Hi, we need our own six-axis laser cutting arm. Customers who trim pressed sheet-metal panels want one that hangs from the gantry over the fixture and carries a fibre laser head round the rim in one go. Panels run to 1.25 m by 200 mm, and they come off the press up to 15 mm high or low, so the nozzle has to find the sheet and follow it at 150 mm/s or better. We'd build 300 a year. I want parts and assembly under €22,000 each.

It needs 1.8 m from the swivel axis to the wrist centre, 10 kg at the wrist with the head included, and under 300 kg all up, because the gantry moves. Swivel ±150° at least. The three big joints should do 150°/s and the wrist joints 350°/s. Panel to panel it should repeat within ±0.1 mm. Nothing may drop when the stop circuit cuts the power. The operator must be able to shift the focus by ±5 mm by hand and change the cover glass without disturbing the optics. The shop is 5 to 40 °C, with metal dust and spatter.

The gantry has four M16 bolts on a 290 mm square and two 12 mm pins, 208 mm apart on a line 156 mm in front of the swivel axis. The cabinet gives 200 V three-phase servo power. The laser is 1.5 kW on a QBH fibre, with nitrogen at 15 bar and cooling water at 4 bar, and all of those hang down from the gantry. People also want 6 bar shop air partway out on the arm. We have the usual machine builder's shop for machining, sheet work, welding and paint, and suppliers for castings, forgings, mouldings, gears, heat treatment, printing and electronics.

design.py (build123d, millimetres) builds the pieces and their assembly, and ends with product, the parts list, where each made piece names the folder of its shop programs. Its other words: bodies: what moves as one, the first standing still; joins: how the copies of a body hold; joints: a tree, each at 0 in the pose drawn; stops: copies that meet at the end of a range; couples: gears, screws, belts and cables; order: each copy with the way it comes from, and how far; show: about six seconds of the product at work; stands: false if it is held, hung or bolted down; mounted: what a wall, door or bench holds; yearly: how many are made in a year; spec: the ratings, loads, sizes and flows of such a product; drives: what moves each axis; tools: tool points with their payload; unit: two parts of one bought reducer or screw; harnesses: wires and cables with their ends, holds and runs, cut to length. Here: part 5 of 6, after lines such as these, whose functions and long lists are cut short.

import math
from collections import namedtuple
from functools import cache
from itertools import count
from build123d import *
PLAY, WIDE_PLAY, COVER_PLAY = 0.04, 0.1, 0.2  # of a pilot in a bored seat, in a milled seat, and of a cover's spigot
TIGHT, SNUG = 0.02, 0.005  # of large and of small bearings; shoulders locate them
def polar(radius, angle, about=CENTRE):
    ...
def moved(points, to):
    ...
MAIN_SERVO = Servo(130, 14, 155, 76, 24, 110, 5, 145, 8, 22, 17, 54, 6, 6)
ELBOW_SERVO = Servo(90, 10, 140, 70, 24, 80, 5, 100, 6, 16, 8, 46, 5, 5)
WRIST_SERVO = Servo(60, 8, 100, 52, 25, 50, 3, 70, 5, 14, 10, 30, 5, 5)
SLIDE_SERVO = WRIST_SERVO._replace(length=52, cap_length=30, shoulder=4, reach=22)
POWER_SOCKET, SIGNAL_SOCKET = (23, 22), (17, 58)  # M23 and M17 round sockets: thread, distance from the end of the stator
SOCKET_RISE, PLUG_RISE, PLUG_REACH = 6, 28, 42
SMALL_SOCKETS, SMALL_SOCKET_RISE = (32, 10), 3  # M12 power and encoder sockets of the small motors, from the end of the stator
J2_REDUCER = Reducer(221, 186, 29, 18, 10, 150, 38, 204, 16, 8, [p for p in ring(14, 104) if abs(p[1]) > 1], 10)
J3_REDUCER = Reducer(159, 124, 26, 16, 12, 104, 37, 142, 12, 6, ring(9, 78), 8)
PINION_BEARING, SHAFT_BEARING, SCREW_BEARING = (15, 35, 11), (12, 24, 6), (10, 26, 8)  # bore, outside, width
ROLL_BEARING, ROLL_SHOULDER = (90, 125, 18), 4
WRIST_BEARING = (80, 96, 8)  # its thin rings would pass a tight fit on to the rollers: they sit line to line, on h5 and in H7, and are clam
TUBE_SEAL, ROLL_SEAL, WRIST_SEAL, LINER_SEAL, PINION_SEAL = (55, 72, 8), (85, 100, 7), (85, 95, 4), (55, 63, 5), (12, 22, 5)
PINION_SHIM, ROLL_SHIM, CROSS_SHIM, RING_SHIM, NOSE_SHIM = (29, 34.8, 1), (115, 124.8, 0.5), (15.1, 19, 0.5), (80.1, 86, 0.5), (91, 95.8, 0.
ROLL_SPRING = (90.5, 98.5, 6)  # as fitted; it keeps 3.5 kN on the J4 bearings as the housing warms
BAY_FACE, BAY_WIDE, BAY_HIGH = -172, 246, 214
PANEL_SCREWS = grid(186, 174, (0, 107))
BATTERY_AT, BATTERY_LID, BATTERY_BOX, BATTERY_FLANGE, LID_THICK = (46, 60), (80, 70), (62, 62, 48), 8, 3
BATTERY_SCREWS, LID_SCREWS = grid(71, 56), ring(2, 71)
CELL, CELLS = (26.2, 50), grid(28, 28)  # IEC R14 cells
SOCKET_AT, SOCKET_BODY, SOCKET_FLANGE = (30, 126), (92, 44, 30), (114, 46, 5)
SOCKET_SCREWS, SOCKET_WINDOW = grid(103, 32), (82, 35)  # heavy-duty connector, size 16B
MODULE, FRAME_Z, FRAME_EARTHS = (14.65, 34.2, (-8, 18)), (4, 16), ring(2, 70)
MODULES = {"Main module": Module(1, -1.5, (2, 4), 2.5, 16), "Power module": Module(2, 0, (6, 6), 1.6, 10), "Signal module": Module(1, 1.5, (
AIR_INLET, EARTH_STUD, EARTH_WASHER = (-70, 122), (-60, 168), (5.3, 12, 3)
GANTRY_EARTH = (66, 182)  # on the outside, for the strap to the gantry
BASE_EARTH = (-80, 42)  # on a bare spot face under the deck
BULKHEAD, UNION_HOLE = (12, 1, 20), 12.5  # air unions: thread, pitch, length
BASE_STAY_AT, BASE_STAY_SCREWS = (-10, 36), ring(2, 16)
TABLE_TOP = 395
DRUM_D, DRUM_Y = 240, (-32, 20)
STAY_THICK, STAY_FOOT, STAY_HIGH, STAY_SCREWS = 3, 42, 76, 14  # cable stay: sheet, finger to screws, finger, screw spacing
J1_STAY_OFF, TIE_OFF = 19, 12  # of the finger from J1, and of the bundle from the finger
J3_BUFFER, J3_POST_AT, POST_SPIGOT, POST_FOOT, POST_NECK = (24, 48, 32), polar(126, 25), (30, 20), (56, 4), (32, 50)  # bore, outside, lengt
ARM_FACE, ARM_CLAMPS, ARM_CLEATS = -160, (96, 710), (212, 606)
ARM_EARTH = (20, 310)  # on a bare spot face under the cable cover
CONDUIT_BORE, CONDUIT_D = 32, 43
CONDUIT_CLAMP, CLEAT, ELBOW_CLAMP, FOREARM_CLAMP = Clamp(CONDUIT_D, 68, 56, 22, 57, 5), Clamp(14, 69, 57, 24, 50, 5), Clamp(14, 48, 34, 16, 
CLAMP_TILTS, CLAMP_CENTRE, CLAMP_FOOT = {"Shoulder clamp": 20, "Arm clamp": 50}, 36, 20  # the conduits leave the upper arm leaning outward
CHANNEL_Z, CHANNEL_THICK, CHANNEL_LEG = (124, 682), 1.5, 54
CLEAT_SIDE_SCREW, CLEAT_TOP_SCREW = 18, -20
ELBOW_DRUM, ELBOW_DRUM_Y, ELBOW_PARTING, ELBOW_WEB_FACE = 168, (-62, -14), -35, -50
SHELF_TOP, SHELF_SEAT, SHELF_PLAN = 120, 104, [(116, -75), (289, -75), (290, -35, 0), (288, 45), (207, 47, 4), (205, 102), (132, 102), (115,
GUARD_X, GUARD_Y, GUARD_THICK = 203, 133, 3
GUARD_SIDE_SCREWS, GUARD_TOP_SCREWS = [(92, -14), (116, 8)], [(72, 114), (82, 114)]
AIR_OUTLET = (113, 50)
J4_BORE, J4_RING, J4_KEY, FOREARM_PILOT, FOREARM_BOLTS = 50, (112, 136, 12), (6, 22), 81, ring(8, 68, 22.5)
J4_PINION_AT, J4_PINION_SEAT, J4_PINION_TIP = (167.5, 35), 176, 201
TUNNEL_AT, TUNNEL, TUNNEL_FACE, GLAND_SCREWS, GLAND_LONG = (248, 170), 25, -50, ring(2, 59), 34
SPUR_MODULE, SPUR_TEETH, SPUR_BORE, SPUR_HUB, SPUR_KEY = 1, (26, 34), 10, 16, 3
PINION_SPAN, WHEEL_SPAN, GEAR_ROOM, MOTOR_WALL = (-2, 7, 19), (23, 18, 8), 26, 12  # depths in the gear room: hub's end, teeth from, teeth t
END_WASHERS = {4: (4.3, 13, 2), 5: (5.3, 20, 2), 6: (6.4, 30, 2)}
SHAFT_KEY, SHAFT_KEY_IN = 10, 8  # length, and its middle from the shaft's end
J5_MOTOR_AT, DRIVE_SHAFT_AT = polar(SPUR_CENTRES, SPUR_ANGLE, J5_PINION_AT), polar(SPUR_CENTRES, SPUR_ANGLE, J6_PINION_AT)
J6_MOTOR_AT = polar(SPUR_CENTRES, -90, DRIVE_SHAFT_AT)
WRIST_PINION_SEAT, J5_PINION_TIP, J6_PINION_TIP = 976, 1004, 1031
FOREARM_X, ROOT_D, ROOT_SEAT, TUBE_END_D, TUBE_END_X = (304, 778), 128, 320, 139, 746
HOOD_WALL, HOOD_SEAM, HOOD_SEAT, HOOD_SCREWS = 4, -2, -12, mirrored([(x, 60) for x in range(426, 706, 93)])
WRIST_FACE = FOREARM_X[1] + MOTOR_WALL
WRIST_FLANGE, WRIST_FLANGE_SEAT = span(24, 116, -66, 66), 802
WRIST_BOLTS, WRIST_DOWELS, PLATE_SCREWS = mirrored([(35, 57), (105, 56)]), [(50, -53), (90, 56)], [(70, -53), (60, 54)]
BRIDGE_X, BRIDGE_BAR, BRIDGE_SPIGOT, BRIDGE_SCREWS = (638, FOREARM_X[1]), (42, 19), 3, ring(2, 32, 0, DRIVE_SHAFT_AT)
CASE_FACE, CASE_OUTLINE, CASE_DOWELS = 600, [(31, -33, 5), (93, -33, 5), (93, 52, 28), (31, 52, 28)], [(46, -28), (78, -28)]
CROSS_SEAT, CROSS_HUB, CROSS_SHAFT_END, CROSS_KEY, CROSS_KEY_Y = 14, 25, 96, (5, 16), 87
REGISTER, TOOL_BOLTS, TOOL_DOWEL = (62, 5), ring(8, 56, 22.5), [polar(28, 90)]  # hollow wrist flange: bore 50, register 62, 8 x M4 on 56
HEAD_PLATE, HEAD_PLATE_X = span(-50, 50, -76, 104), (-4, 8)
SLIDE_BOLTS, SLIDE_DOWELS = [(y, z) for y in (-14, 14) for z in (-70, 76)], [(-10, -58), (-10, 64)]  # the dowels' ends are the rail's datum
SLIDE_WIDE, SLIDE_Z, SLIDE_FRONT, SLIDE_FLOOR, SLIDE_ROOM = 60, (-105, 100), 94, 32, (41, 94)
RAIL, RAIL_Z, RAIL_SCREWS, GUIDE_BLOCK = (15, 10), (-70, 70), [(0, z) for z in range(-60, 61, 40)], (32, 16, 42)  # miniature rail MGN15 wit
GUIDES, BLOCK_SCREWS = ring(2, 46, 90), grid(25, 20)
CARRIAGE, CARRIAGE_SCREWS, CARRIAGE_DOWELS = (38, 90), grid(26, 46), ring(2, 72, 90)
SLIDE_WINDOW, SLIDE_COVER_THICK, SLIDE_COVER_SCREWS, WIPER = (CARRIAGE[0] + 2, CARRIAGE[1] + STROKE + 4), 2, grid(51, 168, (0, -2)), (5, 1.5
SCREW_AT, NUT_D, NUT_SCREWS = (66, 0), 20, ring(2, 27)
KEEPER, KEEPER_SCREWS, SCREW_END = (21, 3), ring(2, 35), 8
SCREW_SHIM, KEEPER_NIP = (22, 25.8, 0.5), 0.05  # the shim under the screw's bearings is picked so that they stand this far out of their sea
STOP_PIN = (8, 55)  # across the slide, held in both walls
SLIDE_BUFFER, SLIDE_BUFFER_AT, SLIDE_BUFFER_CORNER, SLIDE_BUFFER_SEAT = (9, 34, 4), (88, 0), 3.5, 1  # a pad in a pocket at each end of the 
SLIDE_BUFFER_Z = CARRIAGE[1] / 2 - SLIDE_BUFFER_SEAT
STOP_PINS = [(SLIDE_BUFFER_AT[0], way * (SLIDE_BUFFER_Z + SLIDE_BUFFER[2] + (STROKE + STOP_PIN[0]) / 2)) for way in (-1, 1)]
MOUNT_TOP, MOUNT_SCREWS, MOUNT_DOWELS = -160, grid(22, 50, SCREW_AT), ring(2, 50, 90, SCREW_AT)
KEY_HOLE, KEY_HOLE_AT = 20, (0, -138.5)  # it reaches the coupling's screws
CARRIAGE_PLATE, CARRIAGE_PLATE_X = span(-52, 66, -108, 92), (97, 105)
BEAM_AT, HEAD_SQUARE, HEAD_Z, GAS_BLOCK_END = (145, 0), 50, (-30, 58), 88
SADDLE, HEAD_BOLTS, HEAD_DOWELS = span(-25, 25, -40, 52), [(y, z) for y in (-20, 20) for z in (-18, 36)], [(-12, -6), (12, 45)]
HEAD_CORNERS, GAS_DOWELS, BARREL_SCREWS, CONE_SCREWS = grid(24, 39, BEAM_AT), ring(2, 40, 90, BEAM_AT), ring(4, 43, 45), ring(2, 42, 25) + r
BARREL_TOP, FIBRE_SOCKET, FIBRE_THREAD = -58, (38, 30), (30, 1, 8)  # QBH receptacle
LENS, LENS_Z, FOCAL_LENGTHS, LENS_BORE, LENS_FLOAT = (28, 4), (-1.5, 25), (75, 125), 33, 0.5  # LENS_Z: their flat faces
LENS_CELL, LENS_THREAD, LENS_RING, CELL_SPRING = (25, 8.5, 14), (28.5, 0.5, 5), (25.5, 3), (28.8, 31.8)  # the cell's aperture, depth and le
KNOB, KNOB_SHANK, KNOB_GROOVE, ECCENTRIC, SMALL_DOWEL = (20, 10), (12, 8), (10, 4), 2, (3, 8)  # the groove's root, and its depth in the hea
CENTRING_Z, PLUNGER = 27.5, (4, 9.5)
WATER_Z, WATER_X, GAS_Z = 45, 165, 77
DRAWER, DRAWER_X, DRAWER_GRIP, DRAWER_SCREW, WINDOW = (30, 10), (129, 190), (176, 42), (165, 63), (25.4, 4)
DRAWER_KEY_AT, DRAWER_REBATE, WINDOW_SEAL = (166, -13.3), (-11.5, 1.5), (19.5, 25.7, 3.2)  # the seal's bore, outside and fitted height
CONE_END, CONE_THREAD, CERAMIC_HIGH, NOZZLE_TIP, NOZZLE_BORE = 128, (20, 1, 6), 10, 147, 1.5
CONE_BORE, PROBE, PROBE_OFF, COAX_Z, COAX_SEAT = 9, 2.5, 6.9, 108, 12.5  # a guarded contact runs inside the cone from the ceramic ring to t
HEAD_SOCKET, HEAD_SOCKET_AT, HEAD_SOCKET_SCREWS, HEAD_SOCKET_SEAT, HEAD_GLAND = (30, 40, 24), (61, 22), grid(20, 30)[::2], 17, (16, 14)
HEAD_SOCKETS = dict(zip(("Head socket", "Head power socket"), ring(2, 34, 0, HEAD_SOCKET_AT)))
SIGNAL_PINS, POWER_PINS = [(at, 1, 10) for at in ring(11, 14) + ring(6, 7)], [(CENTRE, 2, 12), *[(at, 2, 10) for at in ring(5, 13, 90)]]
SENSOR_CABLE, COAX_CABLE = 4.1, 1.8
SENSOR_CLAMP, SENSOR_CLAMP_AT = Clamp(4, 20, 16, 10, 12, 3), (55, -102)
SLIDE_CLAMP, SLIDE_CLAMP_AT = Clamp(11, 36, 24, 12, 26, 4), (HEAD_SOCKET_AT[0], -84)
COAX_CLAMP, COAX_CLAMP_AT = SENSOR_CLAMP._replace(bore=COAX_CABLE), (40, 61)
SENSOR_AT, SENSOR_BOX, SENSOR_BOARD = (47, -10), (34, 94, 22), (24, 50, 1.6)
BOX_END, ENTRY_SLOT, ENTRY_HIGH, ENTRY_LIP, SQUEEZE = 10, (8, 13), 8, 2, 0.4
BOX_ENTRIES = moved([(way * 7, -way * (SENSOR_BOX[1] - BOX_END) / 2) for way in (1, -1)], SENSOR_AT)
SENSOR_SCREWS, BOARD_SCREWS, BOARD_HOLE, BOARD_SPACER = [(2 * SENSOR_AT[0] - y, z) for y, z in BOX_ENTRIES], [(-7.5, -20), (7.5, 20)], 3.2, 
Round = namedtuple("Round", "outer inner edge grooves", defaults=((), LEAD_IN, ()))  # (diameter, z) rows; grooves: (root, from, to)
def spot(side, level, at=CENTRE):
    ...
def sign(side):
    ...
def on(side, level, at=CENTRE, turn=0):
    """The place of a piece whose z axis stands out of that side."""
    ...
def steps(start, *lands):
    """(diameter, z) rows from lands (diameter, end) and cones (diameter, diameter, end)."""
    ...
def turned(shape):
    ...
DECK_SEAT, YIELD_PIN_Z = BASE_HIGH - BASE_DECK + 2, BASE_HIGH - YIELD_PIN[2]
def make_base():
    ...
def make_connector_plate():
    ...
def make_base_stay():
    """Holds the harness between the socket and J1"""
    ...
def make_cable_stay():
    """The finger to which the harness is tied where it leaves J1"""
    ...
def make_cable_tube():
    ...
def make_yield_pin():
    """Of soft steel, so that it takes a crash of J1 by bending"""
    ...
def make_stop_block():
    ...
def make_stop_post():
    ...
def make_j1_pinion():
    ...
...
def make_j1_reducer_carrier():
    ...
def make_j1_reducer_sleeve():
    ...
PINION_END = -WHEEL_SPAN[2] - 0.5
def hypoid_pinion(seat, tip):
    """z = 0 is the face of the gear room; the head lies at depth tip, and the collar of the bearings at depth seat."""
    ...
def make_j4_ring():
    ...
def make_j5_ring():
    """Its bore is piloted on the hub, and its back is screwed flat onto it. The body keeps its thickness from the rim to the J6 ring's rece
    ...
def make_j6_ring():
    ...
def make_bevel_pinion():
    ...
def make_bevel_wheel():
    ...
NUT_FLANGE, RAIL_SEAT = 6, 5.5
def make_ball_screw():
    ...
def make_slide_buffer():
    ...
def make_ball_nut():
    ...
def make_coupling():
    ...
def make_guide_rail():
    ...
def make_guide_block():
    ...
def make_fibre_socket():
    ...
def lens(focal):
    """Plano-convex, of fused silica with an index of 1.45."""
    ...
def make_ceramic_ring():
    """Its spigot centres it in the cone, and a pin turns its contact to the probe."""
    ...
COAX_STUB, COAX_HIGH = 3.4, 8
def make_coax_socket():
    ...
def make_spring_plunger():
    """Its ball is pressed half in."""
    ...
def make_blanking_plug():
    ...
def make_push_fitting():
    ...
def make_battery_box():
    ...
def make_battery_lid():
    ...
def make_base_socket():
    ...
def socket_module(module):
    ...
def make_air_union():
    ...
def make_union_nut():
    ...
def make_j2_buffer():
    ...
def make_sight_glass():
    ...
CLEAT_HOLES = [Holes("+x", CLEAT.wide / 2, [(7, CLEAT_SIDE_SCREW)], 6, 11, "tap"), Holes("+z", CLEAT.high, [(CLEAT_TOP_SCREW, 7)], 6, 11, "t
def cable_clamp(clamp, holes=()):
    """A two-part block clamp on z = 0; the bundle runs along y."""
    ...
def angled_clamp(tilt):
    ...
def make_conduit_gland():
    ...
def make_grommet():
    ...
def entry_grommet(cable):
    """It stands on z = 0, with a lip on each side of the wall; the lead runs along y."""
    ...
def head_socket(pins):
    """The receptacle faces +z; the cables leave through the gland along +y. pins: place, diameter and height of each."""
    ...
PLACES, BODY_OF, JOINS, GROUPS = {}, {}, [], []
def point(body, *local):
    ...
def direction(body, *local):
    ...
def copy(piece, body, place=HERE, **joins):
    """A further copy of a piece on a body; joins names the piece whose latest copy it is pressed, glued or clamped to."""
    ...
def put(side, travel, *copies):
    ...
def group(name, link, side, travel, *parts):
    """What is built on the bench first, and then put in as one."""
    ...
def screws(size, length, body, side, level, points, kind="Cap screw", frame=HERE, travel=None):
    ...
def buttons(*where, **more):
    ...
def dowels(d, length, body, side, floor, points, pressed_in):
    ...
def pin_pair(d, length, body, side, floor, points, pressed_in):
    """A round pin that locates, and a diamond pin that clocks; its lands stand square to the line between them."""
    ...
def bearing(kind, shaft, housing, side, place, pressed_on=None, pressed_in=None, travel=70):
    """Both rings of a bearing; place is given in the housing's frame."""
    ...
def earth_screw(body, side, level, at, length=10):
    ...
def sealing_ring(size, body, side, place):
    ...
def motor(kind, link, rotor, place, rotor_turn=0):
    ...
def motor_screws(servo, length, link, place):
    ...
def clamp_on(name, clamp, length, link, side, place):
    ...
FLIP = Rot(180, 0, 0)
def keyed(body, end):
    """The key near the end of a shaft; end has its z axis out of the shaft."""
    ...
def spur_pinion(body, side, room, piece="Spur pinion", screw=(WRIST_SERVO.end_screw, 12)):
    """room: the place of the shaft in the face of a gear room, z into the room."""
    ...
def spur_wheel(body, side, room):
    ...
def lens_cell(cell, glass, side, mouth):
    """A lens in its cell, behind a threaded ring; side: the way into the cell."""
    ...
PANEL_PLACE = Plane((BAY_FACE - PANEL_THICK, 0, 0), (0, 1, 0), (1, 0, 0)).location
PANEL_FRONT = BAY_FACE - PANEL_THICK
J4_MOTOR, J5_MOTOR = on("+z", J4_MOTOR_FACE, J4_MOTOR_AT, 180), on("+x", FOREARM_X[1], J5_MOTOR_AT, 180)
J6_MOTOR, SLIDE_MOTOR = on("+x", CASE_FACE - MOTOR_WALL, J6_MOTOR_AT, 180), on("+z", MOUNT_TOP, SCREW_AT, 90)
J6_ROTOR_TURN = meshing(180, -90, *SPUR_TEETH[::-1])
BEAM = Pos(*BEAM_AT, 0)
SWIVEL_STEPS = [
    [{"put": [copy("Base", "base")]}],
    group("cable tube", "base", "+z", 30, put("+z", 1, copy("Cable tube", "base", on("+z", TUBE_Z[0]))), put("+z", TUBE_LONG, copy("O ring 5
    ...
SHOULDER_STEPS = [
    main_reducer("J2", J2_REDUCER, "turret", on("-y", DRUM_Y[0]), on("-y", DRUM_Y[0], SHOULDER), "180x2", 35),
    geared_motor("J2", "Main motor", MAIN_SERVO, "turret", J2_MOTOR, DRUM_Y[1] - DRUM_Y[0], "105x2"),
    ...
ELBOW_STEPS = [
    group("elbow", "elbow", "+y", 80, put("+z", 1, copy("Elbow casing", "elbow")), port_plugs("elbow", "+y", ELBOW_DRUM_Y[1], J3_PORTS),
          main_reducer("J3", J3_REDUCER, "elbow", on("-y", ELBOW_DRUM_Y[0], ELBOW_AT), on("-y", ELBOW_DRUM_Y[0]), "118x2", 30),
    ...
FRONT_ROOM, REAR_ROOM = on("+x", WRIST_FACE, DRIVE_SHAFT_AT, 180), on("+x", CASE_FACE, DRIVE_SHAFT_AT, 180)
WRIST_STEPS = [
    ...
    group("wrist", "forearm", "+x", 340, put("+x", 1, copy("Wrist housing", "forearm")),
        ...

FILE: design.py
          group("motor pack", "forearm", "-x", 40, put("+x", 1, copy("Drive shaft", "J6 drive shaft", on("+x", 0, DRIVE_SHAFT_AT, 180))),
                bearing("Shaft bearing", "J6 drive shaft", "forearm", "+x", on("+x", BRIDGE_X[1] + BRIDGE_SPIGOT, DRIVE_SHAFT_AT), "Drive shaft"),
                put("-x", 190, copy("Motor bridge", "forearm")),
                keyed("J6 drive shaft", on("+x", DRIVE_SHAFT_X[1], DRIVE_SHAFT_AT, 180)),
                put("+x", 40, copy("Motor plate", "forearm")), screws(4, 20, "forearm", "+x", WRIST_FACE, BRIDGE_SCREWS), spur_pinion("J6 drive shaft", "+x", FRONT_ROOM, "Drive pinion", (4, 10)),
                group("J5 motor", "forearm", "-x", 220, motor("Wrist motor", "forearm", "J5 rotor", J5_MOTOR), spur_pinion("J5 rotor", "+x", J5_MOTOR * Pos(0, 0, MOTOR_WALL))),
                motor_screws(WRIST_SERVO, 16, "forearm", J5_MOTOR),
                bearing("Shaft bearing", "J6 drive shaft", "forearm", "-x", on("+x", BRIDGE_X[0] - SHAFT_SEAT, DRIVE_SHAFT_AT), "Drive shaft"),
                keyed("J6 drive shaft", REAR_ROOM * FLIP * Pos(0, 0, PINION_END)),
                put("-x", 40, copy("J6 gear case", "forearm")), screws(4, 20, "forearm", "-x", CASE_FACE + GEAR_ROOM, BRIDGE_SCREWS, travel=50), spur_wheel("J6 drive shaft", "+x", REAR_ROOM),
                pin_pair(4, 12, "forearm", "-x", CASE_FACE + 8, CASE_DOWELS, "J6 gear case"), put("-x", 20, copy("J6 motor plate", "forearm")),
                group("J6 motor", "forearm", "-x", 50, motor("Wrist motor", "forearm", "J6 rotor", J6_MOTOR, J6_ROTOR_TURN - 180),
                      spur_pinion("J6 rotor", "+x", on("+x", CASE_FACE, J6_MOTOR_AT, J6_ROTOR_TURN))),
                motor_screws(WRIST_SERVO, 30, "forearm", J6_MOTOR)),
          screws(4, 16, "forearm", "-x", FOREARM_X[1] + 5, PLATE_SCREWS)),
    *[screws(6, 35, "forearm", "+x", WRIST_FLANGE_SEAT, [at]) for at in WRIST_BOLTS],
]
HEAD_STEPS = [
    dowels(4, 12, "flange", "+x", -6, TOOL_DOWEL, "Tool flange"),
    put("+x", 20, copy("Head plate", "flange")), screws(4, 10, "flange", "+x", TOOL_BOLT_SEAT, TOOL_BOLTS),
    pin_pair(5, 32, "flange", "+x", HEAD_PLATE_X[1] - 6, SLIDE_DOWELS, "Head plate"),
    put("+x", 40, copy("Riser", "flange")), put("+x", 20, copy("Slide housing", "flange")), screws(5, 35, "flange", "+x", SLIDE_FLOOR, SLIDE_BOLTS[1::2], travel=110),
    put("+x", 80, copy("Guide rail", "flange")), screws(3, 10, "flange", "+x", SLIDE_FLOOR + RAIL_SEAT, RAIL_SCREWS, travel=80),
    *[put("-z", 160, copy("Guide block", "carriage", Pos(0, *at))) for at in GUIDES], screws(5, 35, "flange", "+x", SLIDE_FLOOR, SLIDE_BOLTS[::2], travel=110),
    pin_pair(4, 12, "flange", "-z", SLIDE_Z[0] + 8, MOUNT_DOWELS, "Slide housing"),
    group("slide drive", "flange", "-z", 160, put("+z", 1, copy("Ball screw", "slide screw", on("+z", 0, SCREW_AT)), copy("Ball nut", "carriage", on("+z", -CARRIAGE[1] / 2, SCREW_AT))),
          put("+z", 80, copy("Carriage", "carriage")), screws(3, 12, "carriage", "-z", -CARRIAGE[1] / 2 - NUT_FLANGE, moved(NUT_SCREWS, SCREW_AT)),
          *[put(side, 20, copy("Slide buffer", "carriage", on(side, sign(side) * SLIDE_BUFFER_Z, SLIDE_BUFFER_AT), glue="Carriage")) for side in ("-z", "+z")],
          group("motor mount", "flange", "-z", 50, put("+z", 1, copy("Motor mount", "flange")), put("+z", 30, copy("Screw shim", "flange", on("+z", SCREW_FLOOR, SCREW_AT))),
                *[bearing("Screw bearing", "slide screw", "flange", "+z", on("+z", SCREW_JOURNAL + k * SCREW_BEARING[2], SCREW_AT)) for k in (0, 1)],
                put("+z", 20, copy("Bearing keeper", "flange", on("+z", SCREW_SHOULDER, SCREW_AT))), buttons(5, 12, "flange", "+z", SCREW_SHOULDER + KEEPER[1], moved(KEEPER_SCREWS, SCREW_AT))),
          put("-z", 50, copy("Lock nut", "slide screw", on("-z", SCREW_JOURNAL, SCREW_AT))),
          put("-z", 50, copy("Coupling", "slide screw", on("-z", SCREW_JOURNAL - 7, SCREW_AT), clamp="Ball screw"))),
    screws(3, 35, "carriage", "+x", GUIDE_SEAT, GUIDE_SCREWS, travel=60), screws(4, 20, "flange", "-z", MOUNT_SEAT, MOUNT_SCREWS, travel=70),
    put("+y", 60, *[copy("Stop pin", "flange", on("-y", SLIDE_WIDE / 2, at), press="Slide housing") for at in STOP_PINS]),
    put("-z", 40, copy("Slide motor stator", "flange", SLIDE_MOTOR), copy("Slide motor rotor", "slide screw", SLIDE_MOTOR, clamp="Coupling")), motor_screws(SLIDE_SERVO, 16, "flange", SLIDE_MOTOR),
    *[put("+y", 20, copy(name, "flange", on("+y", SLIDE_WIDE / 2, at))) + screws(4, 25, "flange", "+y", SLIDE_WIDE / 2 + HEAD_SOCKET_SEAT, moved(HEAD_SOCKET_SCREWS, at)) for name, at in HEAD_SOCKETS.items()],
    clamp_on("Slide clamp", SLIDE_CLAMP, 25, "flange", "+y", on("+y", SLIDE_WIDE / 2, SLIDE_CLAMP_AT)),
    put("-x", 10, copy("Blanking plug", "flange", on("-x", SLIDE_FLOOR - 1, KEY_HOLE_AT), press="Motor mount")),
    put("+x", 20, copy("Slide cover", "flange", on("+x", SLIDE_FRONT))), screws(3, 10, "flange", "+x", SLIDE_FRONT + SLIDE_COVER_THICK, SLIDE_COVER_SCREWS, "Countersunk screw"),
    put("+x", 20, copy("Felt wiper", "flange", on("+x", SLIDE_FRONT + SLIDE_COVER_THICK), glue="Slide cover")), pin_pair(4, 12, "carriage", "+x", CARRIAGE_PLATE_X[0] - 7, CARRIAGE_DOWELS, "Carriage"),
    put("+x", 20, copy("Carriage plate", "carriage")), screws(4, 12, "carriage", "+x", CARRIAGE_PLATE_X[1] - 4.5, CARRIAGE_SCREWS),
    pin_pair(5, 28, "carriage", "+x", CARRIAGE_PLATE_X[0] + 1, HEAD_DOWELS, "Carriage plate"), put("+x", 30, copy("Saddle", "carriage")),
    group("cutting head", "carriage", "+x", 30, put("+z", 1, copy("Head body", "carriage")),
          lens_cell("Focus cell", "Focus lens", "+z", FOCUS_MOUTH), put("-z", 60, copy("Cell spring", "carriage", on("+z", COLLIMATOR_MOUTH, BEAM_AT))),
          lens_cell("Collimator cell", "Collimating lens", "-z", COLLIMATOR_MOUTH),
          *[put(side, 15, copy(piece, "carriage", on(side, level + sign(side) * (FOCUS_CELL.outer[0][0] / 2 + length - HEAD_SIDE), at)))
            for (side, (level, at)), (piece, length) in zip(CENTRING.items(), [("Set screw M4x10", 10)] * 3 + [("Spring plunger", PLUNGER[1])])],
          group("focus knob", "carriage", "+x", 20, put("+x", 1, copy("Focus knob", "carriage", on("+x", HEAD_FRONT, KNOB_AT))),
                dowels(*SMALL_DOWEL, "carriage", "-x", HEAD_FRONT - KNOB_SHANK[1] + SMALL_DOWEL[1] / 2, [(ECCENTRIC, KNOB_AT[1])], "Focus knob")),
          screws(3, 25, "carriage", "-y", -KNOB_GROOVE[0] / 2 - 25, [KNOB_SCREW]),
          put("-z", 40, copy("Collimator barrel", "carriage", BEAM)), screws(3, 10, "carriage", "-z", HEAD_Z[0] - HEAD_FLANGE, moved(BARREL_SCREWS, BEAM_AT)),
          put("-z", 20, copy("Fibre socket", "carriage", on("-z", BARREL_TOP, BEAM_AT))), pin_pair(4, 12, "carriage", "+z", HEAD_Z[1] - 7, GAS_DOWELS, "Head body"),
          dowels(*SMALL_DOWEL, "carriage", "+z", HEAD_Z[1] + DRAWER_REBATE[1] - COVER_PLAY - SMALL_DOWEL[1], [DRAWER_KEY_AT], "Head body"),
          put("+z", 20, copy("Gas block", "carriage")), screws(4, 30, "carriage", "+z", GAS_BLOCK_END - 8, HEAD_CORNERS, travel=45),
          group("drawer", "carriage", "+x", 50, put("+z", 1, copy("Window drawer", "carriage")), put("+z", 10, copy("Cover glass", "carriage", on("+z", WINDOW_Z, BEAM_AT))),
                put("+z", 10, copy("Window seal", "carriage", on("+z", WINDOW_Z + WINDOW[1], BEAM_AT), press="Window drawer"))),
          screws(3, 16, "carriage", "+y", HEAD_SIDE, [DRAWER_SCREW]), sealing_ring("19x1.5", "carriage", "+z", on("+z", CONE_SEAT + CUSHION / 2, BEAM_AT)),
          put("+z", 20, copy("Sensor cone", "carriage", BEAM)), screws(3, 8, "carriage", "+z", GAS_BLOCK_END + HEAD_FLANGE, moved(CONE_SCREWS, BEAM_AT)),
          put("+z", 30, copy("Contact probe", "carriage", BEAM * on("-z", CONE_END, (0, PROBE_OFF)), press="Sensor cone")), put("+y", 10, copy("Coax socket", "carriage", BEAM * on("+y", COAX_SEAT, (0, COAX_Z)))),
          put("+z", 20, copy("Ceramic ring", "carriage", BEAM)), put("+z", 20, copy("Ring nut", "carriage", BEAM)), put("+z", 20, copy("Nozzle", "carriage", BEAM)),
          *[put(side, 10, copy("Push fitting", "carriage", on(side, sign(side) * HEAD_SIDE, at))) for side, at in (("+y", (BEAM_AT[0], GAS_Z)), ("+y", (WATER_X, WATER_Z)), ("-y", (WATER_X, WATER_Z)))]),
    screws(4, 65, "carriage", "+x", HEAD_BOLT_SEAT, HEAD_BOLTS), clamp_on("Sensor clamp", SENSOR_CLAMP, 20, "carriage", "+x", on("+x", CARRIAGE_PLATE_X[1], SENSOR_CLAMP_AT)),
    clamp_on("Coax clamp", COAX_CLAMP, 20, "carriage", "+x", on("+x", CARRIAGE_PLATE_X[1], COAX_CLAMP_AT)),
    put("+x", 20, *[copy("Board spacer", "carriage", on("+x", CARRIAGE_PLATE_X[1], at)) for at in moved(BOARD_SCREWS, SENSOR_AT)]),
    put("+x", 20, copy("Sensor board", "carriage", on("+x", CARRIAGE_PLATE_X[1] + BOARD_SPACER[2], SENSOR_AT))),
    screws(3, 10, "carriage", "+x", CARRIAGE_PLATE_X[1] + BOARD_SPACER[2] + SENSOR_BOARD[2], moved(BOARD_SCREWS, SENSOR_AT)),
    put("+x", 20, *[copy(name, "carriage", on("+x", CARRIAGE_PLATE_X[1], at)) for name, at in zip(("Sensor grommet", "Coax grommet"), BOX_ENTRIES)]),
]
BATTERY, SOCKET = on("-x", PANEL_FRONT, BATTERY_AT), on("-x", PANEL_FRONT, SOCKET_AT)
PANEL_STEPS = [
    earth_screw("base", "-z", DECK_SEAT, BASE_EARTH),
    group("connector plate", "base", "-x", 200, put("-x", 1, copy("Connector plate", "base", PANEL_PLACE)),
          put("-x", 60, copy("Battery box", "base", BATTERY)), screws(3, 12, "base", "+x", BAY_FACE, moved(BATTERY_SCREWS, BATTERY_AT)),
          group("base socket", "base", "-x", 30, put("-x", 1, copy("Base socket", "base", SOCKET)),
                *[put("+x", 30, copy(name, "base", SOCKET * Pos(module.at * MODULE[0], 0, 0), snap="Base socket")) for name, module in MODULES.items()]),
          screws(4, 10, "base", "+z", SOCKET_FLANGE[2], SOCKET_SCREWS, frame=SOCKET),
          put("-x", 30, copy("Air union", "base", on("-x", PANEL_FRONT, AIR_INLET))), put("+x", 30, copy("Union nut", "base", on("+x", BAY_FACE, AIR_INLET))),
          put("+x", 20, copy("Base stay", "base", on("+x", BAY_FACE, BASE_STAY_AT, 90) * Pos(-7, 0, 0))), buttons(4, 8, "base", "+x", BAY_FACE + STAY_THICK, moved(BASE_STAY_SCREWS, BASE_STAY_AT)),
          earth_screw("base", "+x", BAY_FACE, EARTH_STUD, 8), earth_screw("base", "-x", PANEL_FRONT, GANTRY_EARTH, 8)),
    buttons(5, 12, "base", "-x", PANEL_FRONT, PANEL_SCREWS),
    put("-x", 60, *[copy("Cell", "base", BATTERY * Pos(*at, BATTERY_FLANGE - CELL[1])) for at in CELLS]),
    put("-x", 20, copy("Battery lid", "base", BATTERY * Pos(0, 0, BATTERY_FLANGE))), screws(3, 10, "base", "+z", BATTERY_FLANGE + LID_THICK, LID_SCREWS, frame=BATTERY),
]
CLOSING_STEPS = [
    put("-y", 70, copy("Cable cover", "upper arm", Plane((CHANNEL_WIDE / 2, CHANNEL_TOP + CHANNEL_LEG, 0), (0, -1, 0), (-1, 0, 0)).location)),
    buttons(6, 10, "upper arm", "+x", CHANNEL_WIDE / 2, [(ARM_FACE - CLEAT_SIDE_SCREW, z) for z in CHANNEL_SCREWS_Z]),
    buttons(6, 10, "upper arm", "-y", CHANNEL_TOP, [(CLEAT_TOP_SCREW, z) for z in CHANNEL_SCREWS_Z]),
    group("guard", "elbow", "-z", 200, put("-z", 1, copy("Motor guard", "elbow", on("+y", ELBOW_DRUM_Y[1], (GUARD_REAR, 0)))),
          put("+x", 30, copy("Air union", "elbow", on("+x", GUARD_X + GUARD_THICK, AIR_OUTLET))), put("-x", 30, copy("Union nut", "elbow", on("-x", GUARD_X, AIR_OUTLET)))),
    buttons(5, 10, "elbow", "+y", ELBOW_DRUM_Y[1] + GUARD_THICK, GUARD_SIDE_SCREWS), buttons(4, 8, "elbow", "+x", GUARD_X + GUARD_THICK, GUARD_TOP_SCREWS),
    put("-y", 80, copy("Forearm cover", "forearm")), screws(5, 20, "forearm", "-y", HOOD_SEAT, HOOD_SCREWS, travel=50),
    [{"put": [copy("Sensor box", "carriage")], "path": [direction("carriage", ENTRY_SLOT[1] + ENTRY_LIP + 1, 0, 0), direction("carriage", 0, 60, 0)]}], screws(4, 30, "carriage", "+x", SENSOR_TOP, SENSOR_SCREWS),
]
# Bought seals and dowels have their interference in their own tolerances, and are drawn at their nominal sizes
JOINS += [["J4 bearing inner ring-2", "J4 shaft-1", "press"]]
# The arm is built standing and then turned over, and the clamps' caps close on the laid harness; here it is built as it hangs, each clamp as one piece
ORDER = GROUPS + sum(SWIVEL_STEPS + SHOULDER_STEPS + ELBOW_STEPS + WRIST_STEPS + HEAD_STEPS + PANEL_STEPS + CLOSING_STEPS, [])


# ---------------------------------------------------------------- harness
# Supply: the cabinet feeds the arm through the base socket, and its stop circuit drops servo power, brakes and laser. It feeds the slide's motor
# and brake through the head's power socket, and encoder and sensor through its signal socket, by a dress pack that hangs from the gantry with the fibre, the cutting gas and the cooling water.
# Breakers and fuses are in the cabinet. Cabinet, dress pack and the interlocked, light-tight cell that guards the arm are left out
#   200 V three-phase, one servo amplifier a motor: J1 and J2 12 A, J3 6 A, J4 to J6 2.8 A, slide 1.6 A; on each motor's power plug, with its earth
#     these are the currents at rated torque; the arm as a whole draws 3 kVA at most, so they never flow all at once
#   earth: each motor's flange earths its link; base, connector plate and upper arm carry no motor, and each has a wire and a screw of its own
#   24 V from the brake relays: 0.8 A at most for a brake; on the same plug
#   5 V and data from each amplifier's encoder input: 0.15 A, as the two pairs of a twisted quad under one screen. Its drain wire runs from the encoder's case, on pin 7,
#     to a pin of its own in the base socket, and so on to the amplifier. The screens of the head's cables also lie all round in the gland of their socket
#   6 V from the four cells, behind the fuse of their case, keeps the encoders' counts: 1 mA; two splices in the base share it out to the arm's six encoders
#   12 V from the height controller to the sensor board: 20 mA; its screened cable brings the pitch back
#   air for the user, 6 bar, from the union on the base to the one on the elbow
# At the ends of their ranges J1 and J4 twist the stretch on their axes by 460 and 650 degrees a metre. No jacketed motor cable bears that, so the arm's harness is
# of fine-stranded PTFE wires that lie loose in sleeves: the thickest bear 1300 degrees a metre, and the thin encoder cables 690. The two conduits are wearing parts.
Lead = namedtuple("Lead", "square amps brake")
MAIN_LEAD, ELBOW_LEAD, WRIST_LEAD, SLIDE_LEAD = Lead(2.5, 12, 0.8), Lead(0.75, 6, 0.5), Lead(0.5, 2.8, 0.3), Lead(0.34, 1.6, 0.3)
LEADS = {"J1": MAIN_LEAD, "J2": MAIN_LEAD, "J3": ELBOW_LEAD, "J4": WRIST_LEAD, "J5": WRIST_LEAD, "J6": WRIST_LEAD}
SPLICES = {"+6V": "splices.1", "BAT 0V": "splices.2"}


def local(name, at, **ways):
    """A point and directions of a copy, in the product's frame."""
    piece, _, number = name.rpartition("-")
    place = PLACES[piece][int(number) - 1]
    return {"at": list((place * Pos(*at)).position), **{key: list((place * Pos(*way)).position - place.position) for key, way in ways.items()}}


def gripped(name, clamp):
    return {"by": name, **local(name, (0, 0, clamp.high / 2), along=(0, 1, 0))}


def entry(name):
    """A slit grommet goes round its lead once that is plugged in."""
    return {"by": name, "after": name, **local(name, (0, 0, ENTRY_HIGH), along=(0, 1, 0))}


def round_plugs(axis, stator, number):
    return {f"{axis} {use}": {"on": stator, "drawn": f"{plug}-{number}", "by": kind, "fitted_in_place": axis == "J3", "keyed": "by the turn of the insert",
                              **local(f"{plug}-{number}", (PLUG_REACH, 0, PLUG_RISE), out=(1, 0, 0))}
            for use, plug, kind in (("power", "Power plug", "M23 6"), ("encoder", "Encoder plug", "M17 8"))}


def small_plugs(axis, stator, servo, leaving):
    """Sealed, angled M12 plugs."""
    return {f"{axis} {use}": {"on": stator, "by": kind, "fitted_in_place": axis != "Z", "keyed": "by the length of the branch",
                              **local(stator, (servo.size / 2 + SMALL_SOCKET_RISE, 0, at - servo.length), out=(1, 0, 0), exit=toward)}
            for use, at, kind, toward in zip(("power", "encoder"), SMALL_SOCKETS, ("M12 power 6", "M12 8"), leaving)}


def power_cores(axis, lead):
    return [(axis + " U", "brown", lead.amps), (axis + " V", "black", lead.amps), (axis + " W", "grey", lead.amps), ("PE", "green-yellow", 0),
            (axis + " brake +", "red", lead.brake), (axis + " brake -", "blue", lead.brake)]

def encoder_cores(axis):
    return [("+5V", "red", 0.15), ("0V", "black", 0.15), (axis + " data +", "white", 0.02), (axis + " data -", "blue", 0.02), ("+6V", "orange", 0.001), ("BAT 0V", "brown", 0.001),
            (axis + " screen", "grey", 0)]


def motor_wires():
    """The wires and encoder cables of the arm's six motors; each takes the next free pin of its module."""
    pins, wires, pairs = {name: count(1) for name in MODULES}, [], []
    for axis, lead in LEADS.items():
        for pin, (net, colour, amps) in enumerate(power_cores(axis, lead), 1):
            square = WRIST_LEAD.square if "brake" in net else lead.square
            module = "Main module" if square == MAIN_LEAD.square else "Power module"
            wires.append([net, f"{module}.{next(pins[module])}", f"{axis} power.{pin}", f"{square} mm2 PTFE flex 600 V {colour}", amps])
        pair = {"kind": "4x0.14 screened twisted star quad PTFE torsion robot cable with drain wire", "d": 2.6, "from": "Signal module", "to": axis + " encoder", "cores": []}
        for pin, (net, colour, amps) in enumerate(encoder_cores(axis), 1):
            if net in SPLICES:
                wires.append([net, SPLICES[net], f"{axis} encoder.{pin}", f"AWG24 PTFE flex {colour}", amps])
            else:
                pair["cores"].append([net, str(next(pins["Signal module"])), str(pin), colour, amps])
        pairs.append(pair)
    return wires, pairs


def head_cable(kind, d, socket, pins, to, cores):
    return {"kind": kind, "d": d, "from": socket, "to": to, "cores": [[net, str(pin), str(k), colour, amps] for pin, (k, (net, colour, amps)) in zip(pins, enumerate(cores, 1))]}


def earth_ring(piece, side, level, at, leaving):
    body = BODY_OF[piece]
    return {"on": piece, "by": "ring M5", "at": point(body, *spot(side, level + sign(side) * EARTH_WASHER[2], at)), "out": direction(body, *leaving), "row": direction(body, *spot(side, sign(side)))}


def earth_lead(name, contact, length, screw):
    """From a leading contact of the base socket."""
    return {"name": name, "after": "Battery lid-1", "ends": {"frame": {"on": "Base socket-1", "by": "ferrule", **local("Base socket-1", (*contact, FRAME_Z[0]), out=(0, 0, -1))}, "screw": screw},
            "runs": [["frame", length, "screw"]], "wires": [["PE", "frame.1", "screw.1", f"{MAIN_LEAD.square} mm2 flex green-yellow"]]}


def sleeved(*via):
    return {"via": list(via), "cover": "sleeve"}


def way(body, *points):
    return [point(body, *p) for p in points]


MOTOR_WIRES, DATA_PAIRS = motor_wires()
HARNESSES = [
    {"name": "Arm", "after": "Battery lid-1",
     "ends": {
         **{name: {"on": "Base socket-1", "drawn": name + "-1", "by": f"heavy-duty {math.prod(module.pins)}", "amps": module.amps, "fitted_in_place": True,
                   **local(name + "-1", (0, 0, MODULE[2][0]), out=(0, 0, -1))} for name, module in MODULES.items()},
         "battery": {"on": "Battery box-1", "by": "solder", "pitch": 10, **local("Battery box-1", (0, 0, -BATTERY_BOX[2]), out=(0, 0, -1), row=(1, 0, 0))},
         "splices": {"by": "splice", "pitch": 6, "at": point("base", -108, 24, 66), "along": direction("base", 0, -1, 0), "row": direction("base", 1, 0, 0)},
         "arm earth": earth_ring("Upper arm-1", "-y", ARM_FACE, ARM_EARTH, (0, 0, -1)),
         **{end: {"on": f"Air union-{k}", "by": "fitting", **local(f"Air union-{k}", (0, 0, -BULKHEAD[2]), out=(0, 0, -1))} for end, k in (("air in", 1), ("air out", 2))},
         **round_plugs("J1", "Main motor stator-1", 1), **round_plugs("J2", "Main motor stator-2", 2), **round_plugs("J3", "Elbow motor stator-1", 3),
         **small_plugs("J4", "Wrist motor stator-1", WRIST_SERVO, [(0, -1, 0)] * 2),
         **small_plugs("J5", "Wrist motor stator-2", WRIST_SERVO, [(0, 1, -1), (0, 0, -1)]), **small_plugs("J6", "Wrist motor stator-3", WRIST_SERVO, [(0, -1, -1), (0, 0, -1)])},
     "holds": {
         "base": {"tie": "Base stay-1", "at": point("base", -72, BASE_STAY_AT[0], BASE_STAY_AT[1] + 27), "along": direction("base", 1, 0, 0)},
         "turret": {"tie": "Cable stay-1", "at": point("turret", 0, TIE_OFF - J1_STAY_OFF, TABLE_TOP + STAY_HIGH - 10), "along": direction("turret", 0, 0, 1)},
         "table": gripped("Conduit clamp-1", CONDUIT_CLAMP),
         **{hold: {"by": name + "-1", **local(name + "-1", (0, 0, CLAMP_CENTRE), along=(0, *polar(1, tilt)))} for hold, (name, tilt) in zip(("shoulder", "arm"), CLAMP_TILTS.items())},
         "cleat 1": gripped("Cable cleat-1", CLEAT), "cleat 2": gripped("Cable cleat-2", CLEAT),
         "gland": {"by": "Conduit gland-1", **local("Conduit gland-1", (0, 0, GLAND_LONG - 13), along=(0, 0, 1))},
         "elbow": gripped("Elbow clamp-1", ELBOW_CLAMP), "forearm": gripped("Forearm clamp-1", FOREARM_CLAMP)},
     "runs": [
         ["Main module", 130, "base"], ["Power module", 135, "base"], ["Signal module", 145, "base"], ["air in", 145, "base"], ["battery", 35, "splices", 60, "base"],
         {"via": ["base", 487, *way("base", (-15, -4, 90), (0, 0, 170), (0, 0, 400)), "turret"], "cover": "braid"},
         sleeved("turret", 203, *way("turret", (8, 14, 512), (36, 45, 534), (54, 80, 529)), "J1 power"), sleeved("turret", 198, *way("turret", (8, 14, 505), (38, 45, 514), (54, 80, 495)), "J1 encoder"),
         sleeved("turret", 313, *way("turret", (6, 16, 510), (20, 58, 508), (22, 100, 455), (55, 148, 428)), "J2 power"),
         sleeved("turret", 263, *way("turret", (8, 16, 505), (28, 52, 500), (38, 84, 452), (70, 114, 428)), "J2 encoder"),
         sleeved("turret", 365, *way("turret", (-12, -8, 515), (-62, -22, 545), (-120, -20, 518), (-146, -10, 450), (-144, -30, 395)), "table"),
         {"via": ["table", 695, *way("turret", (-138, -130, 322), (-85, -205, 318), (45, -245, 362), (132, -238, 485)), "shoulder"], "cover": f"conduit {CONDUIT_BORE}"},
         sleeved("shoulder", 119, "cleat 1", 396, "cleat 2", 111, "arm"), ["cleat 1", 100, "arm earth"],
         {"via": ["arm", 712, *way("upper arm", (-5, -295, 810)), *way("elbow", (95, -335, 120), (232, -220, 168)), "gland"], "cover": f"conduit {CONDUIT_BORE}"},
         sleeved("gland", 262, *way("elbow", (248, 0, 170), (248, 62, 170), (226, 106, 158)), "elbow"),
         sleeved("elbow", 140, "J3 power"), sleeved("elbow", 148, "J3 encoder"), ["elbow", 235, *way("elbow", (100, 118, 130), (85, 120, 92), (120, 116, 54)), "air out"],
         sleeved("elbow", 185, *way("elbow", (110, 116, 125), (100, 124, 75)), "J4 power"), sleeved("elbow", 215, *way("elbow", (100, 114, 120), (88, 122, 55)), "J4 encoder"),
         sleeved("elbow", 608, *way("elbow", (90, 102, 158), (62, 57, 198), (90, 12, 240), (140, 0, 250)), *way("forearm", (330, 0, 0)), "forearm"),
         sleeved("forearm", 92, "J6 power"), sleeved("forearm", 62, "J6 encoder"),
         sleeved("forearm", 297, *way("forearm", (520, -4, -36)), "J5 power"), sleeved("forearm", 262, *way("forearm", (520, 2, -26)), "J5 encoder")],
     "wires": [*MOTOR_WIRES, ["+6V", "battery.1", SPLICES["+6V"], "AWG24 orange", 0.006], ["BAT 0V", "battery.2", SPLICES["BAT 0V"], "AWG24 brown", 0.006],
               ["PE", "Power module.36", "arm earth.1", "1.5 mm2 PTFE flex green-yellow"]],
     "cables": [*DATA_PAIRS, {"kind": "black PU hose", "d": 6, "from": "air in", "to": "air out"}]},
    earth_lead("Base earth", FRAME_EARTHS[0], 175, earth_ring("Base-1", "-z", DECK_SEAT, BASE_EARTH, (0, -1, 0))),
    earth_lead("Plate earth", FRAME_EARTHS[1], 78, earth_ring("Connector plate-1", "+x", BAY_FACE, EARTH_STUD, (0, 1, 0))),
    {"name": "Head", "after": "Sensor clamp-1",
     "ends": {**{end: {"on": name + "-1", "by": "lead", **local(name + "-1", (0, HEAD_SOCKET[1] / 2 + HEAD_GLAND[1], HEAD_SOCKET[2] / 2), out=(0, 1, 0))} for end, name in zip(("signals", "power"), HEAD_SOCKETS)},
              **small_plugs("Z", "Slide motor stator-1", SLIDE_SERVO, [(0, 0, 1), (0, 1, 0.4)]), "sensor": {"board": "Sensor board-1", "ref": "J1"}},
     "holds": {"slide": gripped("Slide clamp-1", SLIDE_CLAMP), "carriage": gripped("Sensor clamp-1", SENSOR_CLAMP), "box": entry("Sensor grommet-1")},
     "runs": [["signals", 77, "slide"], ["power", 77, "slide"], ["slide", 93, "Z power"], ["slide", 140, *way("flange", (30, 50, -150)), "Z encoder"],
              ["slide", 190, *way("flange", (58, 62, -122), (84, 92, -150), (114, 62, -132)), "carriage", 51, "box", 15, "sensor"]],
     "cables": [head_cable(f"6x{SLIDE_LEAD.square} robot cable", 6, "power", (1, 2, 3, "PE", 4, 5), "Z power", power_cores("Z", SLIDE_LEAD)),
                head_cable("6x0.14 screened robot cable with drain wire", 5, "signals", count(1), "Z encoder", encoder_cores("Z")),
                head_cable("3x0.14 screened robot cable", SENSOR_CABLE, "signals", count(11), "sensor", [("+12V", "brown", 0.02), ("PITCH", "white", 0.01), ("GND", "blue", 0.02)])]},
    # The board drives the screen with the nozzle's own voltage, so that neither the lead nor what lies near it adds capacitance.
    {"name": "Nozzle lead", "after": "Sensor board-1",
     "ends": {"board": {"board": "Sensor board-1", "ref": "J2", "exit": direction("carriage", 0, 0, 1)}, "cone": {"on": "Coax socket-1", "by": "SMA", **local("Coax socket-1", (0, 0, COAX_HIGH), out=(0, 0, 1))}},
     "holds": {"box": entry("Coax grommet-1"), "plate": gripped("Coax clamp-1", COAX_CLAMP)},
     "runs": [["board", 22, "box", 30, "plate", 80, *way("carriage", (126, 52, 102)), "cone"]],
     "cables": [{"kind": "RG178 coax", "d": COAX_CABLE, "from": "board", "to": "cone", "amps": 0.001}]},
]


def copies(piece, shape):
    return [place * shape for place in PLACES[piece]]


if __name__ == "__main__":
    assembly = Compound(children=[
        *copies("Base", make_base()),  # Base
        *copies("Connector plate", make_connector_plate()),  # Connector plate
        *copies("Base stay", make_base_stay()),  # Base stay
        *copies("Cable stay", make_cable_stay()),  # Cable stay
        *copies("Cable tube", make_cable_tube()),  # Cable tube
        *copies("Yield pin", make_yield_pin()),  # Yield pin
        *copies("Stop block", make_stop_block()),  # Stop block
        *copies("Stop post", make_stop_post()),  # Stop post
        *copies("J1 pinion", make_j1_pinion()),  # J1 pinion
        *copies("Centre gear", make_centre_gear()),  # Centre gear
        *copies("Spur pinion", make_spur_pinion()),  # Spur pinion
        *copies("Drive pinion", make_drive_pinion()),  # Drive pinion
        *copies("Spur wheel", make_spur_wheel()),  # Spur wheel
        *copies("Turret", make_turret()),  # Turret
        *copies("Upper arm", make_upper_arm()),  # Upper arm
        *copies("Shoulder cover", make_shoulder_cover()),  # Shoulder cover
        *copies("Elbow cover", make_elbow_cover()),  # Elbow cover
        *copies("Cable cover", make_cable_cover()),  # Cable cover
        *copies("Elbow casing", make_elbow_casing()),  # Elbow casing
        *copies("Motor guard", make_motor_guard()),  # Motor guard
        *copies("J4 housing", make_j4_housing()),  # J4 housing
        *copies("J4 sleeve", make_j4_sleeve()),  # J4 sleeve
        *copies("Wrist sleeve", make_wrist_sleeve()),  # Wrist sleeve
        *copies("J4 cap", make_j4_cap()),  # J4 cap
        *copies("J4 shaft", make_j4_shaft()),  # J4 shaft
        *copies("Forearm", make_forearm()),  # Forearm
        *copies("Forearm cover", make_forearm_cover()),  # Forearm cover
        *copies("Motor plate", make_motor_plate()),  # Motor plate
        *copies("Motor bridge", make_motor_bridge()),  # Motor bridge
        *copies("J6 gear case", make_j6_gear_case()),  # J6 gear case
        *copies("J6 motor plate", make_j6_motor_plate()),  # J6 motor plate
        *copies("Drive shaft", make_drive_shaft()),  # Drive shaft
        *copies("Bearing keeper", make_bearing_keeper()),  # Bearing keeper
        *copies("Wrist housing", make_wrist_housing()),  # Wrist housing
        *copies("Oil cover", make_oil_cover()),  # Oil cover
        *copies("Oil gasket", make_oil_gasket()),  # Oil gasket
        *copies("Wrist cap", make_wrist_cap()),  # Wrist cap
        *copies("J5 retainer", make_j5_retainer()),  # J5 retainer
        *copies("J5 hub", make_j5_hub()),  # J5 hub
        *copies("J5 shim", make_j5_shim()),  # J5 shim
        *copies("Wrist body", make_wrist_body()),  # Wrist body
        *copies("Nose cap", make_nose_cap()),  # Nose cap
        *copies("Tool flange", make_tool_flange()),  # Tool flange
        *copies("Head plate", make_head_plate()),  # Head plate
        *copies("Riser", make_riser()),  # Riser
        *copies("Slide housing", make_slide_housing()),  # Slide housing
        *copies("Slide cover", make_slide_cover()),  # Slide cover
        *copies("Felt wiper", make_felt_wiper()),  # Felt wiper
        *copies("Motor mount", make_motor_mount()),  # Motor mount
        *copies("Carriage", make_carriage()),  # Carriage
        *copies("Carriage plate", make_carriage_plate()),  # Carriage plate
        *copies("Sensor box", make_sensor_box()),  # Sensor box
        *copies("Saddle", make_saddle()),  # Saddle
        *copies("Head body", make_head_body()),  # Head body
        *copies("Gas block", make_gas_block()),  # Gas block
        *copies("Window drawer", make_window_drawer()),  # Window drawer
        *copies("Collimator barrel", make_collimator_barrel()),  # Collimator barrel
        *copies("Collimator cell", make_collimator_cell()),  # Collimator cell
        *copies("Focus cell", make_focus_cell()),  # Focus cell
        *copies("Focus knob", make_focus_knob()),  # Focus knob
        *copies("Sensor cone", make_sensor_cone()),  # Sensor cone
        *copies("Ring nut", make_ring_nut()),  # Ring nut
        *copies("Nozzle", make_nozzle()),  # Nozzle
        *copies("Sensor board", make_sensor_board()),  # Sensor board
        *copies("Main motor stator", servo_stator(MAIN_SERVO)),  # Main motor stator
        *copies("Main motor rotor", servo_rotor(MAIN_SERVO)),  # Main motor rotor
        *copies("Elbow motor stator", servo_stator(ELBOW_SERVO)),  # Elbow motor stator
        *copies("Elbow motor rotor", servo_rotor(ELBOW_SERVO)),  # Elbow motor rotor
        *copies("Wrist motor stator", servo_stator(WRIST_SERVO)),  # Wrist motor stator
        *copies("Wrist motor rotor", servo_rotor(WRIST_SERVO)),  # Wrist motor rotor
        *copies("Slide motor stator", servo_stator(SLIDE_SERVO)),  # Slide motor stator
        *copies("Slide motor rotor", servo_rotor(SLIDE_SERVO)),  # Slide motor rotor
        *copies("Power plug", elbow_plug(POWER_SOCKET[0])),  # Power plug
        *copies("Encoder plug", elbow_plug(SIGNAL_SOCKET[0])),  # Encoder plug
        *copies("J1 reducer case", make_j1_reducer_case()),  # J1 reducer case
        *copies("J1 reducer carrier", make_j1_reducer_carrier()),  # J1 reducer carrier
        *copies("J1 reducer sleeve", make_j1_reducer_sleeve()),  # J1 reducer sleeve
        *copies("J2 reducer case", reducer_case(J2_REDUCER)),  # J2 reducer case
        *copies("J2 reducer carrier", reducer_carrier(J2_REDUCER, MAIN_SERVO)),  # J2 reducer carrier
        *copies("J2 input gear", reducer_input(J2_REDUCER, MAIN_SERVO, DRUM_Y)),  # J2 input gear
        *copies("J3 reducer case", reducer_case(J3_REDUCER)),  # J3 reducer case
        *copies("J3 reducer carrier", reducer_carrier(J3_REDUCER, ELBOW_SERVO)),  # J3 reducer carrier
        *copies("J3 input gear", reducer_input(J3_REDUCER, ELBOW_SERVO, ELBOW_DRUM_Y)),  # J3 input gear
        *copies("J4 hypoid pinion", hypoid_pinion(J4_PINION_SEAT - SHELF_TOP, J4_PINION_TIP - SHELF_TOP)),  # J4 hypoid pinion
        *copies("J4 hypoid ring", make_j4_ring()),  # J4 hypoid ring
        *copies("J5 hypoid pinion", hypoid_pinion(WRIST_PINION_SEAT - WRIST_FACE, J5_PINION_TIP - WRIST_FACE)),  # J5 hypoid pinion
        *copies("J5 hypoid ring", make_j5_ring()),  # J5 hypoid ring
        *copies("J6 hypoid pinion", hypoid_pinion(WRIST_PINION_SEAT - WRIST_FACE, J6_PINION_TIP - WRIST_FACE)),  # J6 hypoid pinion
        *copies("J6 hypoid ring", make_j6_ring()),  # J6 hypoid ring
        *copies("Bevel pinion", make_bevel_pinion()),  # Bevel pinion
        *copies("Bevel wheel", make_bevel_wheel()),  # Bevel wheel
        *copies("J4 bearing inner ring", inner_ring(*ROLL_BEARING, ROLL_SHOULDER)),  # J4 bearing inner ring
        *copies("J4 bearing outer ring", outer_ring(*ROLL_BEARING, ROLL_SHOULDER)),  # J4 bearing outer ring
        *copies("Wrist bearing inner ring", inner_ring(*WRIST_BEARING)),  # Wrist bearing inner ring
        *copies("Wrist bearing outer ring", outer_ring(*WRIST_BEARING)),  # Wrist bearing outer ring
        *copies("Pinion bearing inner ring", inner_ring(*PINION_BEARING)),  # Pinion bearing inner ring
        *copies("Pinion bearing outer ring", outer_ring(*PINION_BEARING)),  # Pinion bearing outer ring
        *copies("Sealed pinion bearing inner ring", inner_ring(*PINION_BEARING)),  # Sealed pinion bearing inner ring
        *copies("Sealed pinion bearing outer ring", outer_ring(*PINION_BEARING)),  # Sealed pinion bearing outer ring
        *copies("Shaft bearing inner ring", inner_ring(*SHAFT_BEARING)),  # Shaft bearing inner ring
        *copies("Shaft bearing outer ring", outer_ring(*SHAFT_BEARING)),  # Shaft bearing outer ring
        *copies("Screw bearing inner ring", inner_ring(*SCREW_BEARING)),  # Screw bearing inner ring
        *copies("Screw bearing outer ring", outer_ring(*SCREW_BEARING)),  # Screw bearing outer ring
        *copies("Tube seal", lip_seal(*TUBE_SEAL)),  # Tube seal
        *copies("J4 seal", lip_seal(*ROLL_SEAL)),  # J4 seal
        *copies("Wrist seal", lip_seal(*WRIST_SEAL)),  # Wrist seal
        *copies("Liner seal", lip_seal(*LINER_SEAL)),  # Liner seal
        *copies("Pinion seal", lip_seal(*PINION_SEAL)),  # Pinion seal
        *copies("Key 3x10", parallel_key(SPUR_KEY, SHAFT_KEY)),  # Key 3x10
        *copies("Key 6x22", parallel_key(*J4_KEY)),  # Key 6x22
        *copies("End washer M4", sleeve(*END_WASHERS[4])),  # End washer M4
        *copies("End washer M6", sleeve(*END_WASHERS[6])),  # End washer M6
        *copies("End washer M5", sleeve(*END_WASHERS[5])),  # End washer M5
        *copies("Key 5x16", parallel_key(*CROSS_KEY)),  # Key 5x16
        *copies("Pinion shim", sleeve(*PINION_SHIM)),  # Pinion shim
        *copies("J4 shim", sleeve(*ROLL_SHIM)),  # J4 shim
        *copies("Cross shim", sleeve(*CROSS_SHIM)),  # Cross shim
        *copies("Cross spacer", sleeve(*CROSS_SPACER)),  # Cross spacer
        *copies("Ring shim", sleeve(*RING_SHIM)),  # Ring shim
        *copies("Nose shim", sleeve(*NOSE_SHIM)),  # Nose shim
        *copies("Screw shim", sleeve(*SCREW_SHIM)),  # Screw shim
        *copies("J4 spring", sleeve(*ROLL_SPRING)),  # J4 spring
        *copies("Pinion nut", make_pinion_nut()),  # Pinion nut
        *copies("Port plug", make_port_plug()),  # Port plug
        *copies("Core plug", make_core_plug()),  # Core plug
        *copies("Earth washer", sleeve(*EARTH_WASHER)),  # Earth washer
        *copies("Board spacer", sleeve(*BOARD_SPACER)),  # Board spacer
        *copies("Stop pin", dowel(*STOP_PIN)),  # Stop pin
        *copies("Slide buffer", make_slide_buffer()),  # Slide buffer
        *copies("Lock nut", make_lock_nut()),  # Lock nut
        *copies("Ball screw", make_ball_screw()),  # Ball screw
        *copies("Ball nut", make_ball_nut()),  # Ball nut
        *copies("Coupling", make_coupling()),  # Coupling
        *copies("Guide rail", make_guide_rail()),  # Guide rail
        *copies("Guide block", make_guide_block()),  # Guide block
        *copies("Fibre socket", make_fibre_socket()),  # Fibre socket
        *copies("Collimating lens", lens(FOCAL_LENGTHS[0])),  # Collimating lens
        *copies("Focus lens", lens(FOCAL_LENGTHS[1])),  # Focus lens
        *copies("Cover glass", dowel(*WINDOW)),  # Cover glass
        *copies("Window seal", turned(Round(steps(0, WINDOW_SEAL[1:]), steps(0, WINDOW_SEAL[::2])))),  # Window seal
        *copies("Lens ring", sleeve(LENS_RING[0], LENS_THREAD[0], LENS_RING[1])),  # Lens ring
        *copies("Cell spring", sleeve(*CELL_SPRING, FOCUS_MOUTH - COLLIMATOR_MOUTH)),  # Cell spring
        *copies("Spring plunger", make_spring_plunger()),  # Spring plunger
        *copies("Contact probe", dowel(PROBE + TIGHT, PROBE_LONG)),  # Contact probe
        *copies("Coax socket", make_coax_socket()),  # Coax socket
        *copies("Blanking plug", make_blanking_plug()),  # Blanking plug
        *copies("Ceramic ring", make_ceramic_ring()),  # Ceramic ring
        *copies("Push fitting", make_push_fitting()),  # Push fitting
        *copies("Air union", make_air_union()),  # Air union
        *copies("Union nut", make_union_nut()),  # Union nut
        *copies("Battery box", make_battery_box()),  # Battery box
        *copies("Battery lid", make_battery_lid()),  # Battery lid
        *copies("Cell", dowel(*CELL)),  # Cell
        *copies("Base socket", make_base_socket()),  # Base socket
        *copies("Main module", socket_module(MODULES["Main module"])),  # Main module
        *copies("Power module", socket_module(MODULES["Power module"])),  # Power module
        *copies("Signal module", socket_module(MODULES["Signal module"])),  # Signal module
        *copies("J2 buffer", make_j2_buffer()),  # J2 buffer
        *copies("J3 buffer", sleeve(*J3_BUFFER)),  # J3 buffer
        *copies("Sight glass", make_sight_glass()),  # Sight glass
        *copies("Conduit clamp", cable_clamp(CONDUIT_CLAMP)),  # Conduit clamp
        *copies("Shoulder clamp", angled_clamp(CLAMP_TILTS["Shoulder clamp"])),  # Shoulder clamp
        *copies("Arm clamp", angled_clamp(CLAMP_TILTS["Arm clamp"])),  # Arm clamp
        *copies("Cable cleat", cable_clamp(CLEAT, CLEAT_HOLES)),  # Cable cleat
        *copies("Elbow clamp", cable_clamp(ELBOW_CLAMP)),  # Elbow clamp
        *copies("Forearm clamp", cable_clamp(FOREARM_CLAMP)),  # Forearm clamp
        *copies("Head socket", head_socket(SIGNAL_PINS)),  # Head socket
        *copies("Head power socket", head_socket(POWER_PINS)),  # Head power socket
        *copies("Sensor clamp", cable_clamp(SENSOR_CLAMP)),  # Sensor clamp
        *copies("Coax clamp", cable_clamp(COAX_CLAMP)),  # Coax clamp
        *copies("Slide clamp", cable_clamp(SLIDE_CLAMP)),  # Slide clamp
        *copies("Conduit gland", make_conduit_gland()),  # Conduit gland
        *copies("Grommet", make_grommet()),  # Grommet
        *copies("Sensor grommet", entry_grommet(SENSOR_CABLE)),  # Sensor grommet
        *copies("Coax grommet", entry_grommet(COAX_CABLE)),  # Coax grommet
        *copies("Button screw M4x8", button_screw(4, 8)),  # Button screw M4x8
        *copies("Button screw M4x10", button_screw(4, 10)),  # Button screw M4x10
        *copies("Button screw M5x8", button_screw(5, 8)),  # Button screw M5x8
        *copies("Button screw M5x10", button_screw(5, 10)),  # Button screw M5x10
        *copies("Button screw M5x12", button_screw(5, 12)),  # Button screw M5x12
        *copies("Button screw M6x10", button_screw(6, 10)),  # Button screw M6x10
        *copies("Button screw M6x16", button_screw(6, 16)),  # Button screw M6x16
        *copies("Button screw M10x16", button_screw(10, 16)),  # Button screw M10x16
        *copies("Cap screw M3x8", cap_screw(3, 8)),  # Cap screw M3x8
        *copies("Cap screw M3x10", cap_screw(3, 10)),  # Cap screw M3x10
        *copies("Cap screw M3x12", cap_screw(3, 12)),  # Cap screw M3x12
        *copies("Cap screw M3x16", cap_screw(3, 16)),  # Cap screw M3x16
        *copies("Cap screw M3x20", cap_screw(3, 20)),  # Cap screw M3x20
        *copies("Cap screw M3x25", cap_screw(3, 25)),  # Cap screw M3x25
        *copies("Cap screw M3x35", cap_screw(3, 35)),  # Cap screw M3x35
        *copies("Cap screw M4x10", cap_screw(4, 10)),  # Cap screw M4x10
        *copies("Cap screw M4x12", cap_screw(4, 12)),  # Cap screw M4x12
        *copies("Cap screw M4x16", cap_screw(4, 16)),  # Cap screw M4x16
        *copies("Cap screw M4x20", cap_screw(4, 20)),  # Cap screw M4x20
        *copies("Cap screw M4x25", cap_screw(4, 25)),  # Cap screw M4x25
        *copies("Cap screw M4x30", cap_screw(4, 30)),  # Cap screw M4x30
        *copies("Cap screw M4x35", cap_screw(4, 35)),  # Cap screw M4x35
        *copies("Cap screw M4x65", cap_screw(4, 65)),  # Cap screw M4x65
        *copies("Cap screw M5x16", cap_screw(5, 16)),  # Cap screw M5x16
        *copies("Cap screw M5x20", cap_screw(5, 20)),  # Cap screw M5x20
        *copies("Cap screw M5x25", cap_screw(5, 25)),  # Cap screw M5x25
        *copies("Cap screw M5x30", cap_screw(5, 30)),  # Cap screw M5x30
        *copies("Cap screw M5x35", cap_screw(5, 35)),  # Cap screw M5x35
        *copies("Cap screw M5x60", cap_screw(5, 60)),  # Cap screw M5x60
        *copies("Cap screw M6x20", cap_screw(6, 20)),  # Cap screw M6x20
        *copies("Cap screw M6x30", cap_screw(6, 30)),  # Cap screw M6x30
        *copies("Cap screw M6x35", cap_screw(6, 35)),  # Cap screw M6x35
        *copies("Cap screw M8x25", cap_screw(8, 25)),  # Cap screw M8x25
        *copies("Cap screw M8x30", cap_screw(8, 30)),  # Cap screw M8x30
        *copies("Cap screw M8x35", cap_screw(8, 35)),  # Cap screw M8x35
        *copies("Cap screw M8x40", cap_screw(8, 40)),  # Cap screw M8x40
        *copies("Cap screw M10x35", cap_screw(10, 35)),  # Cap screw M10x35
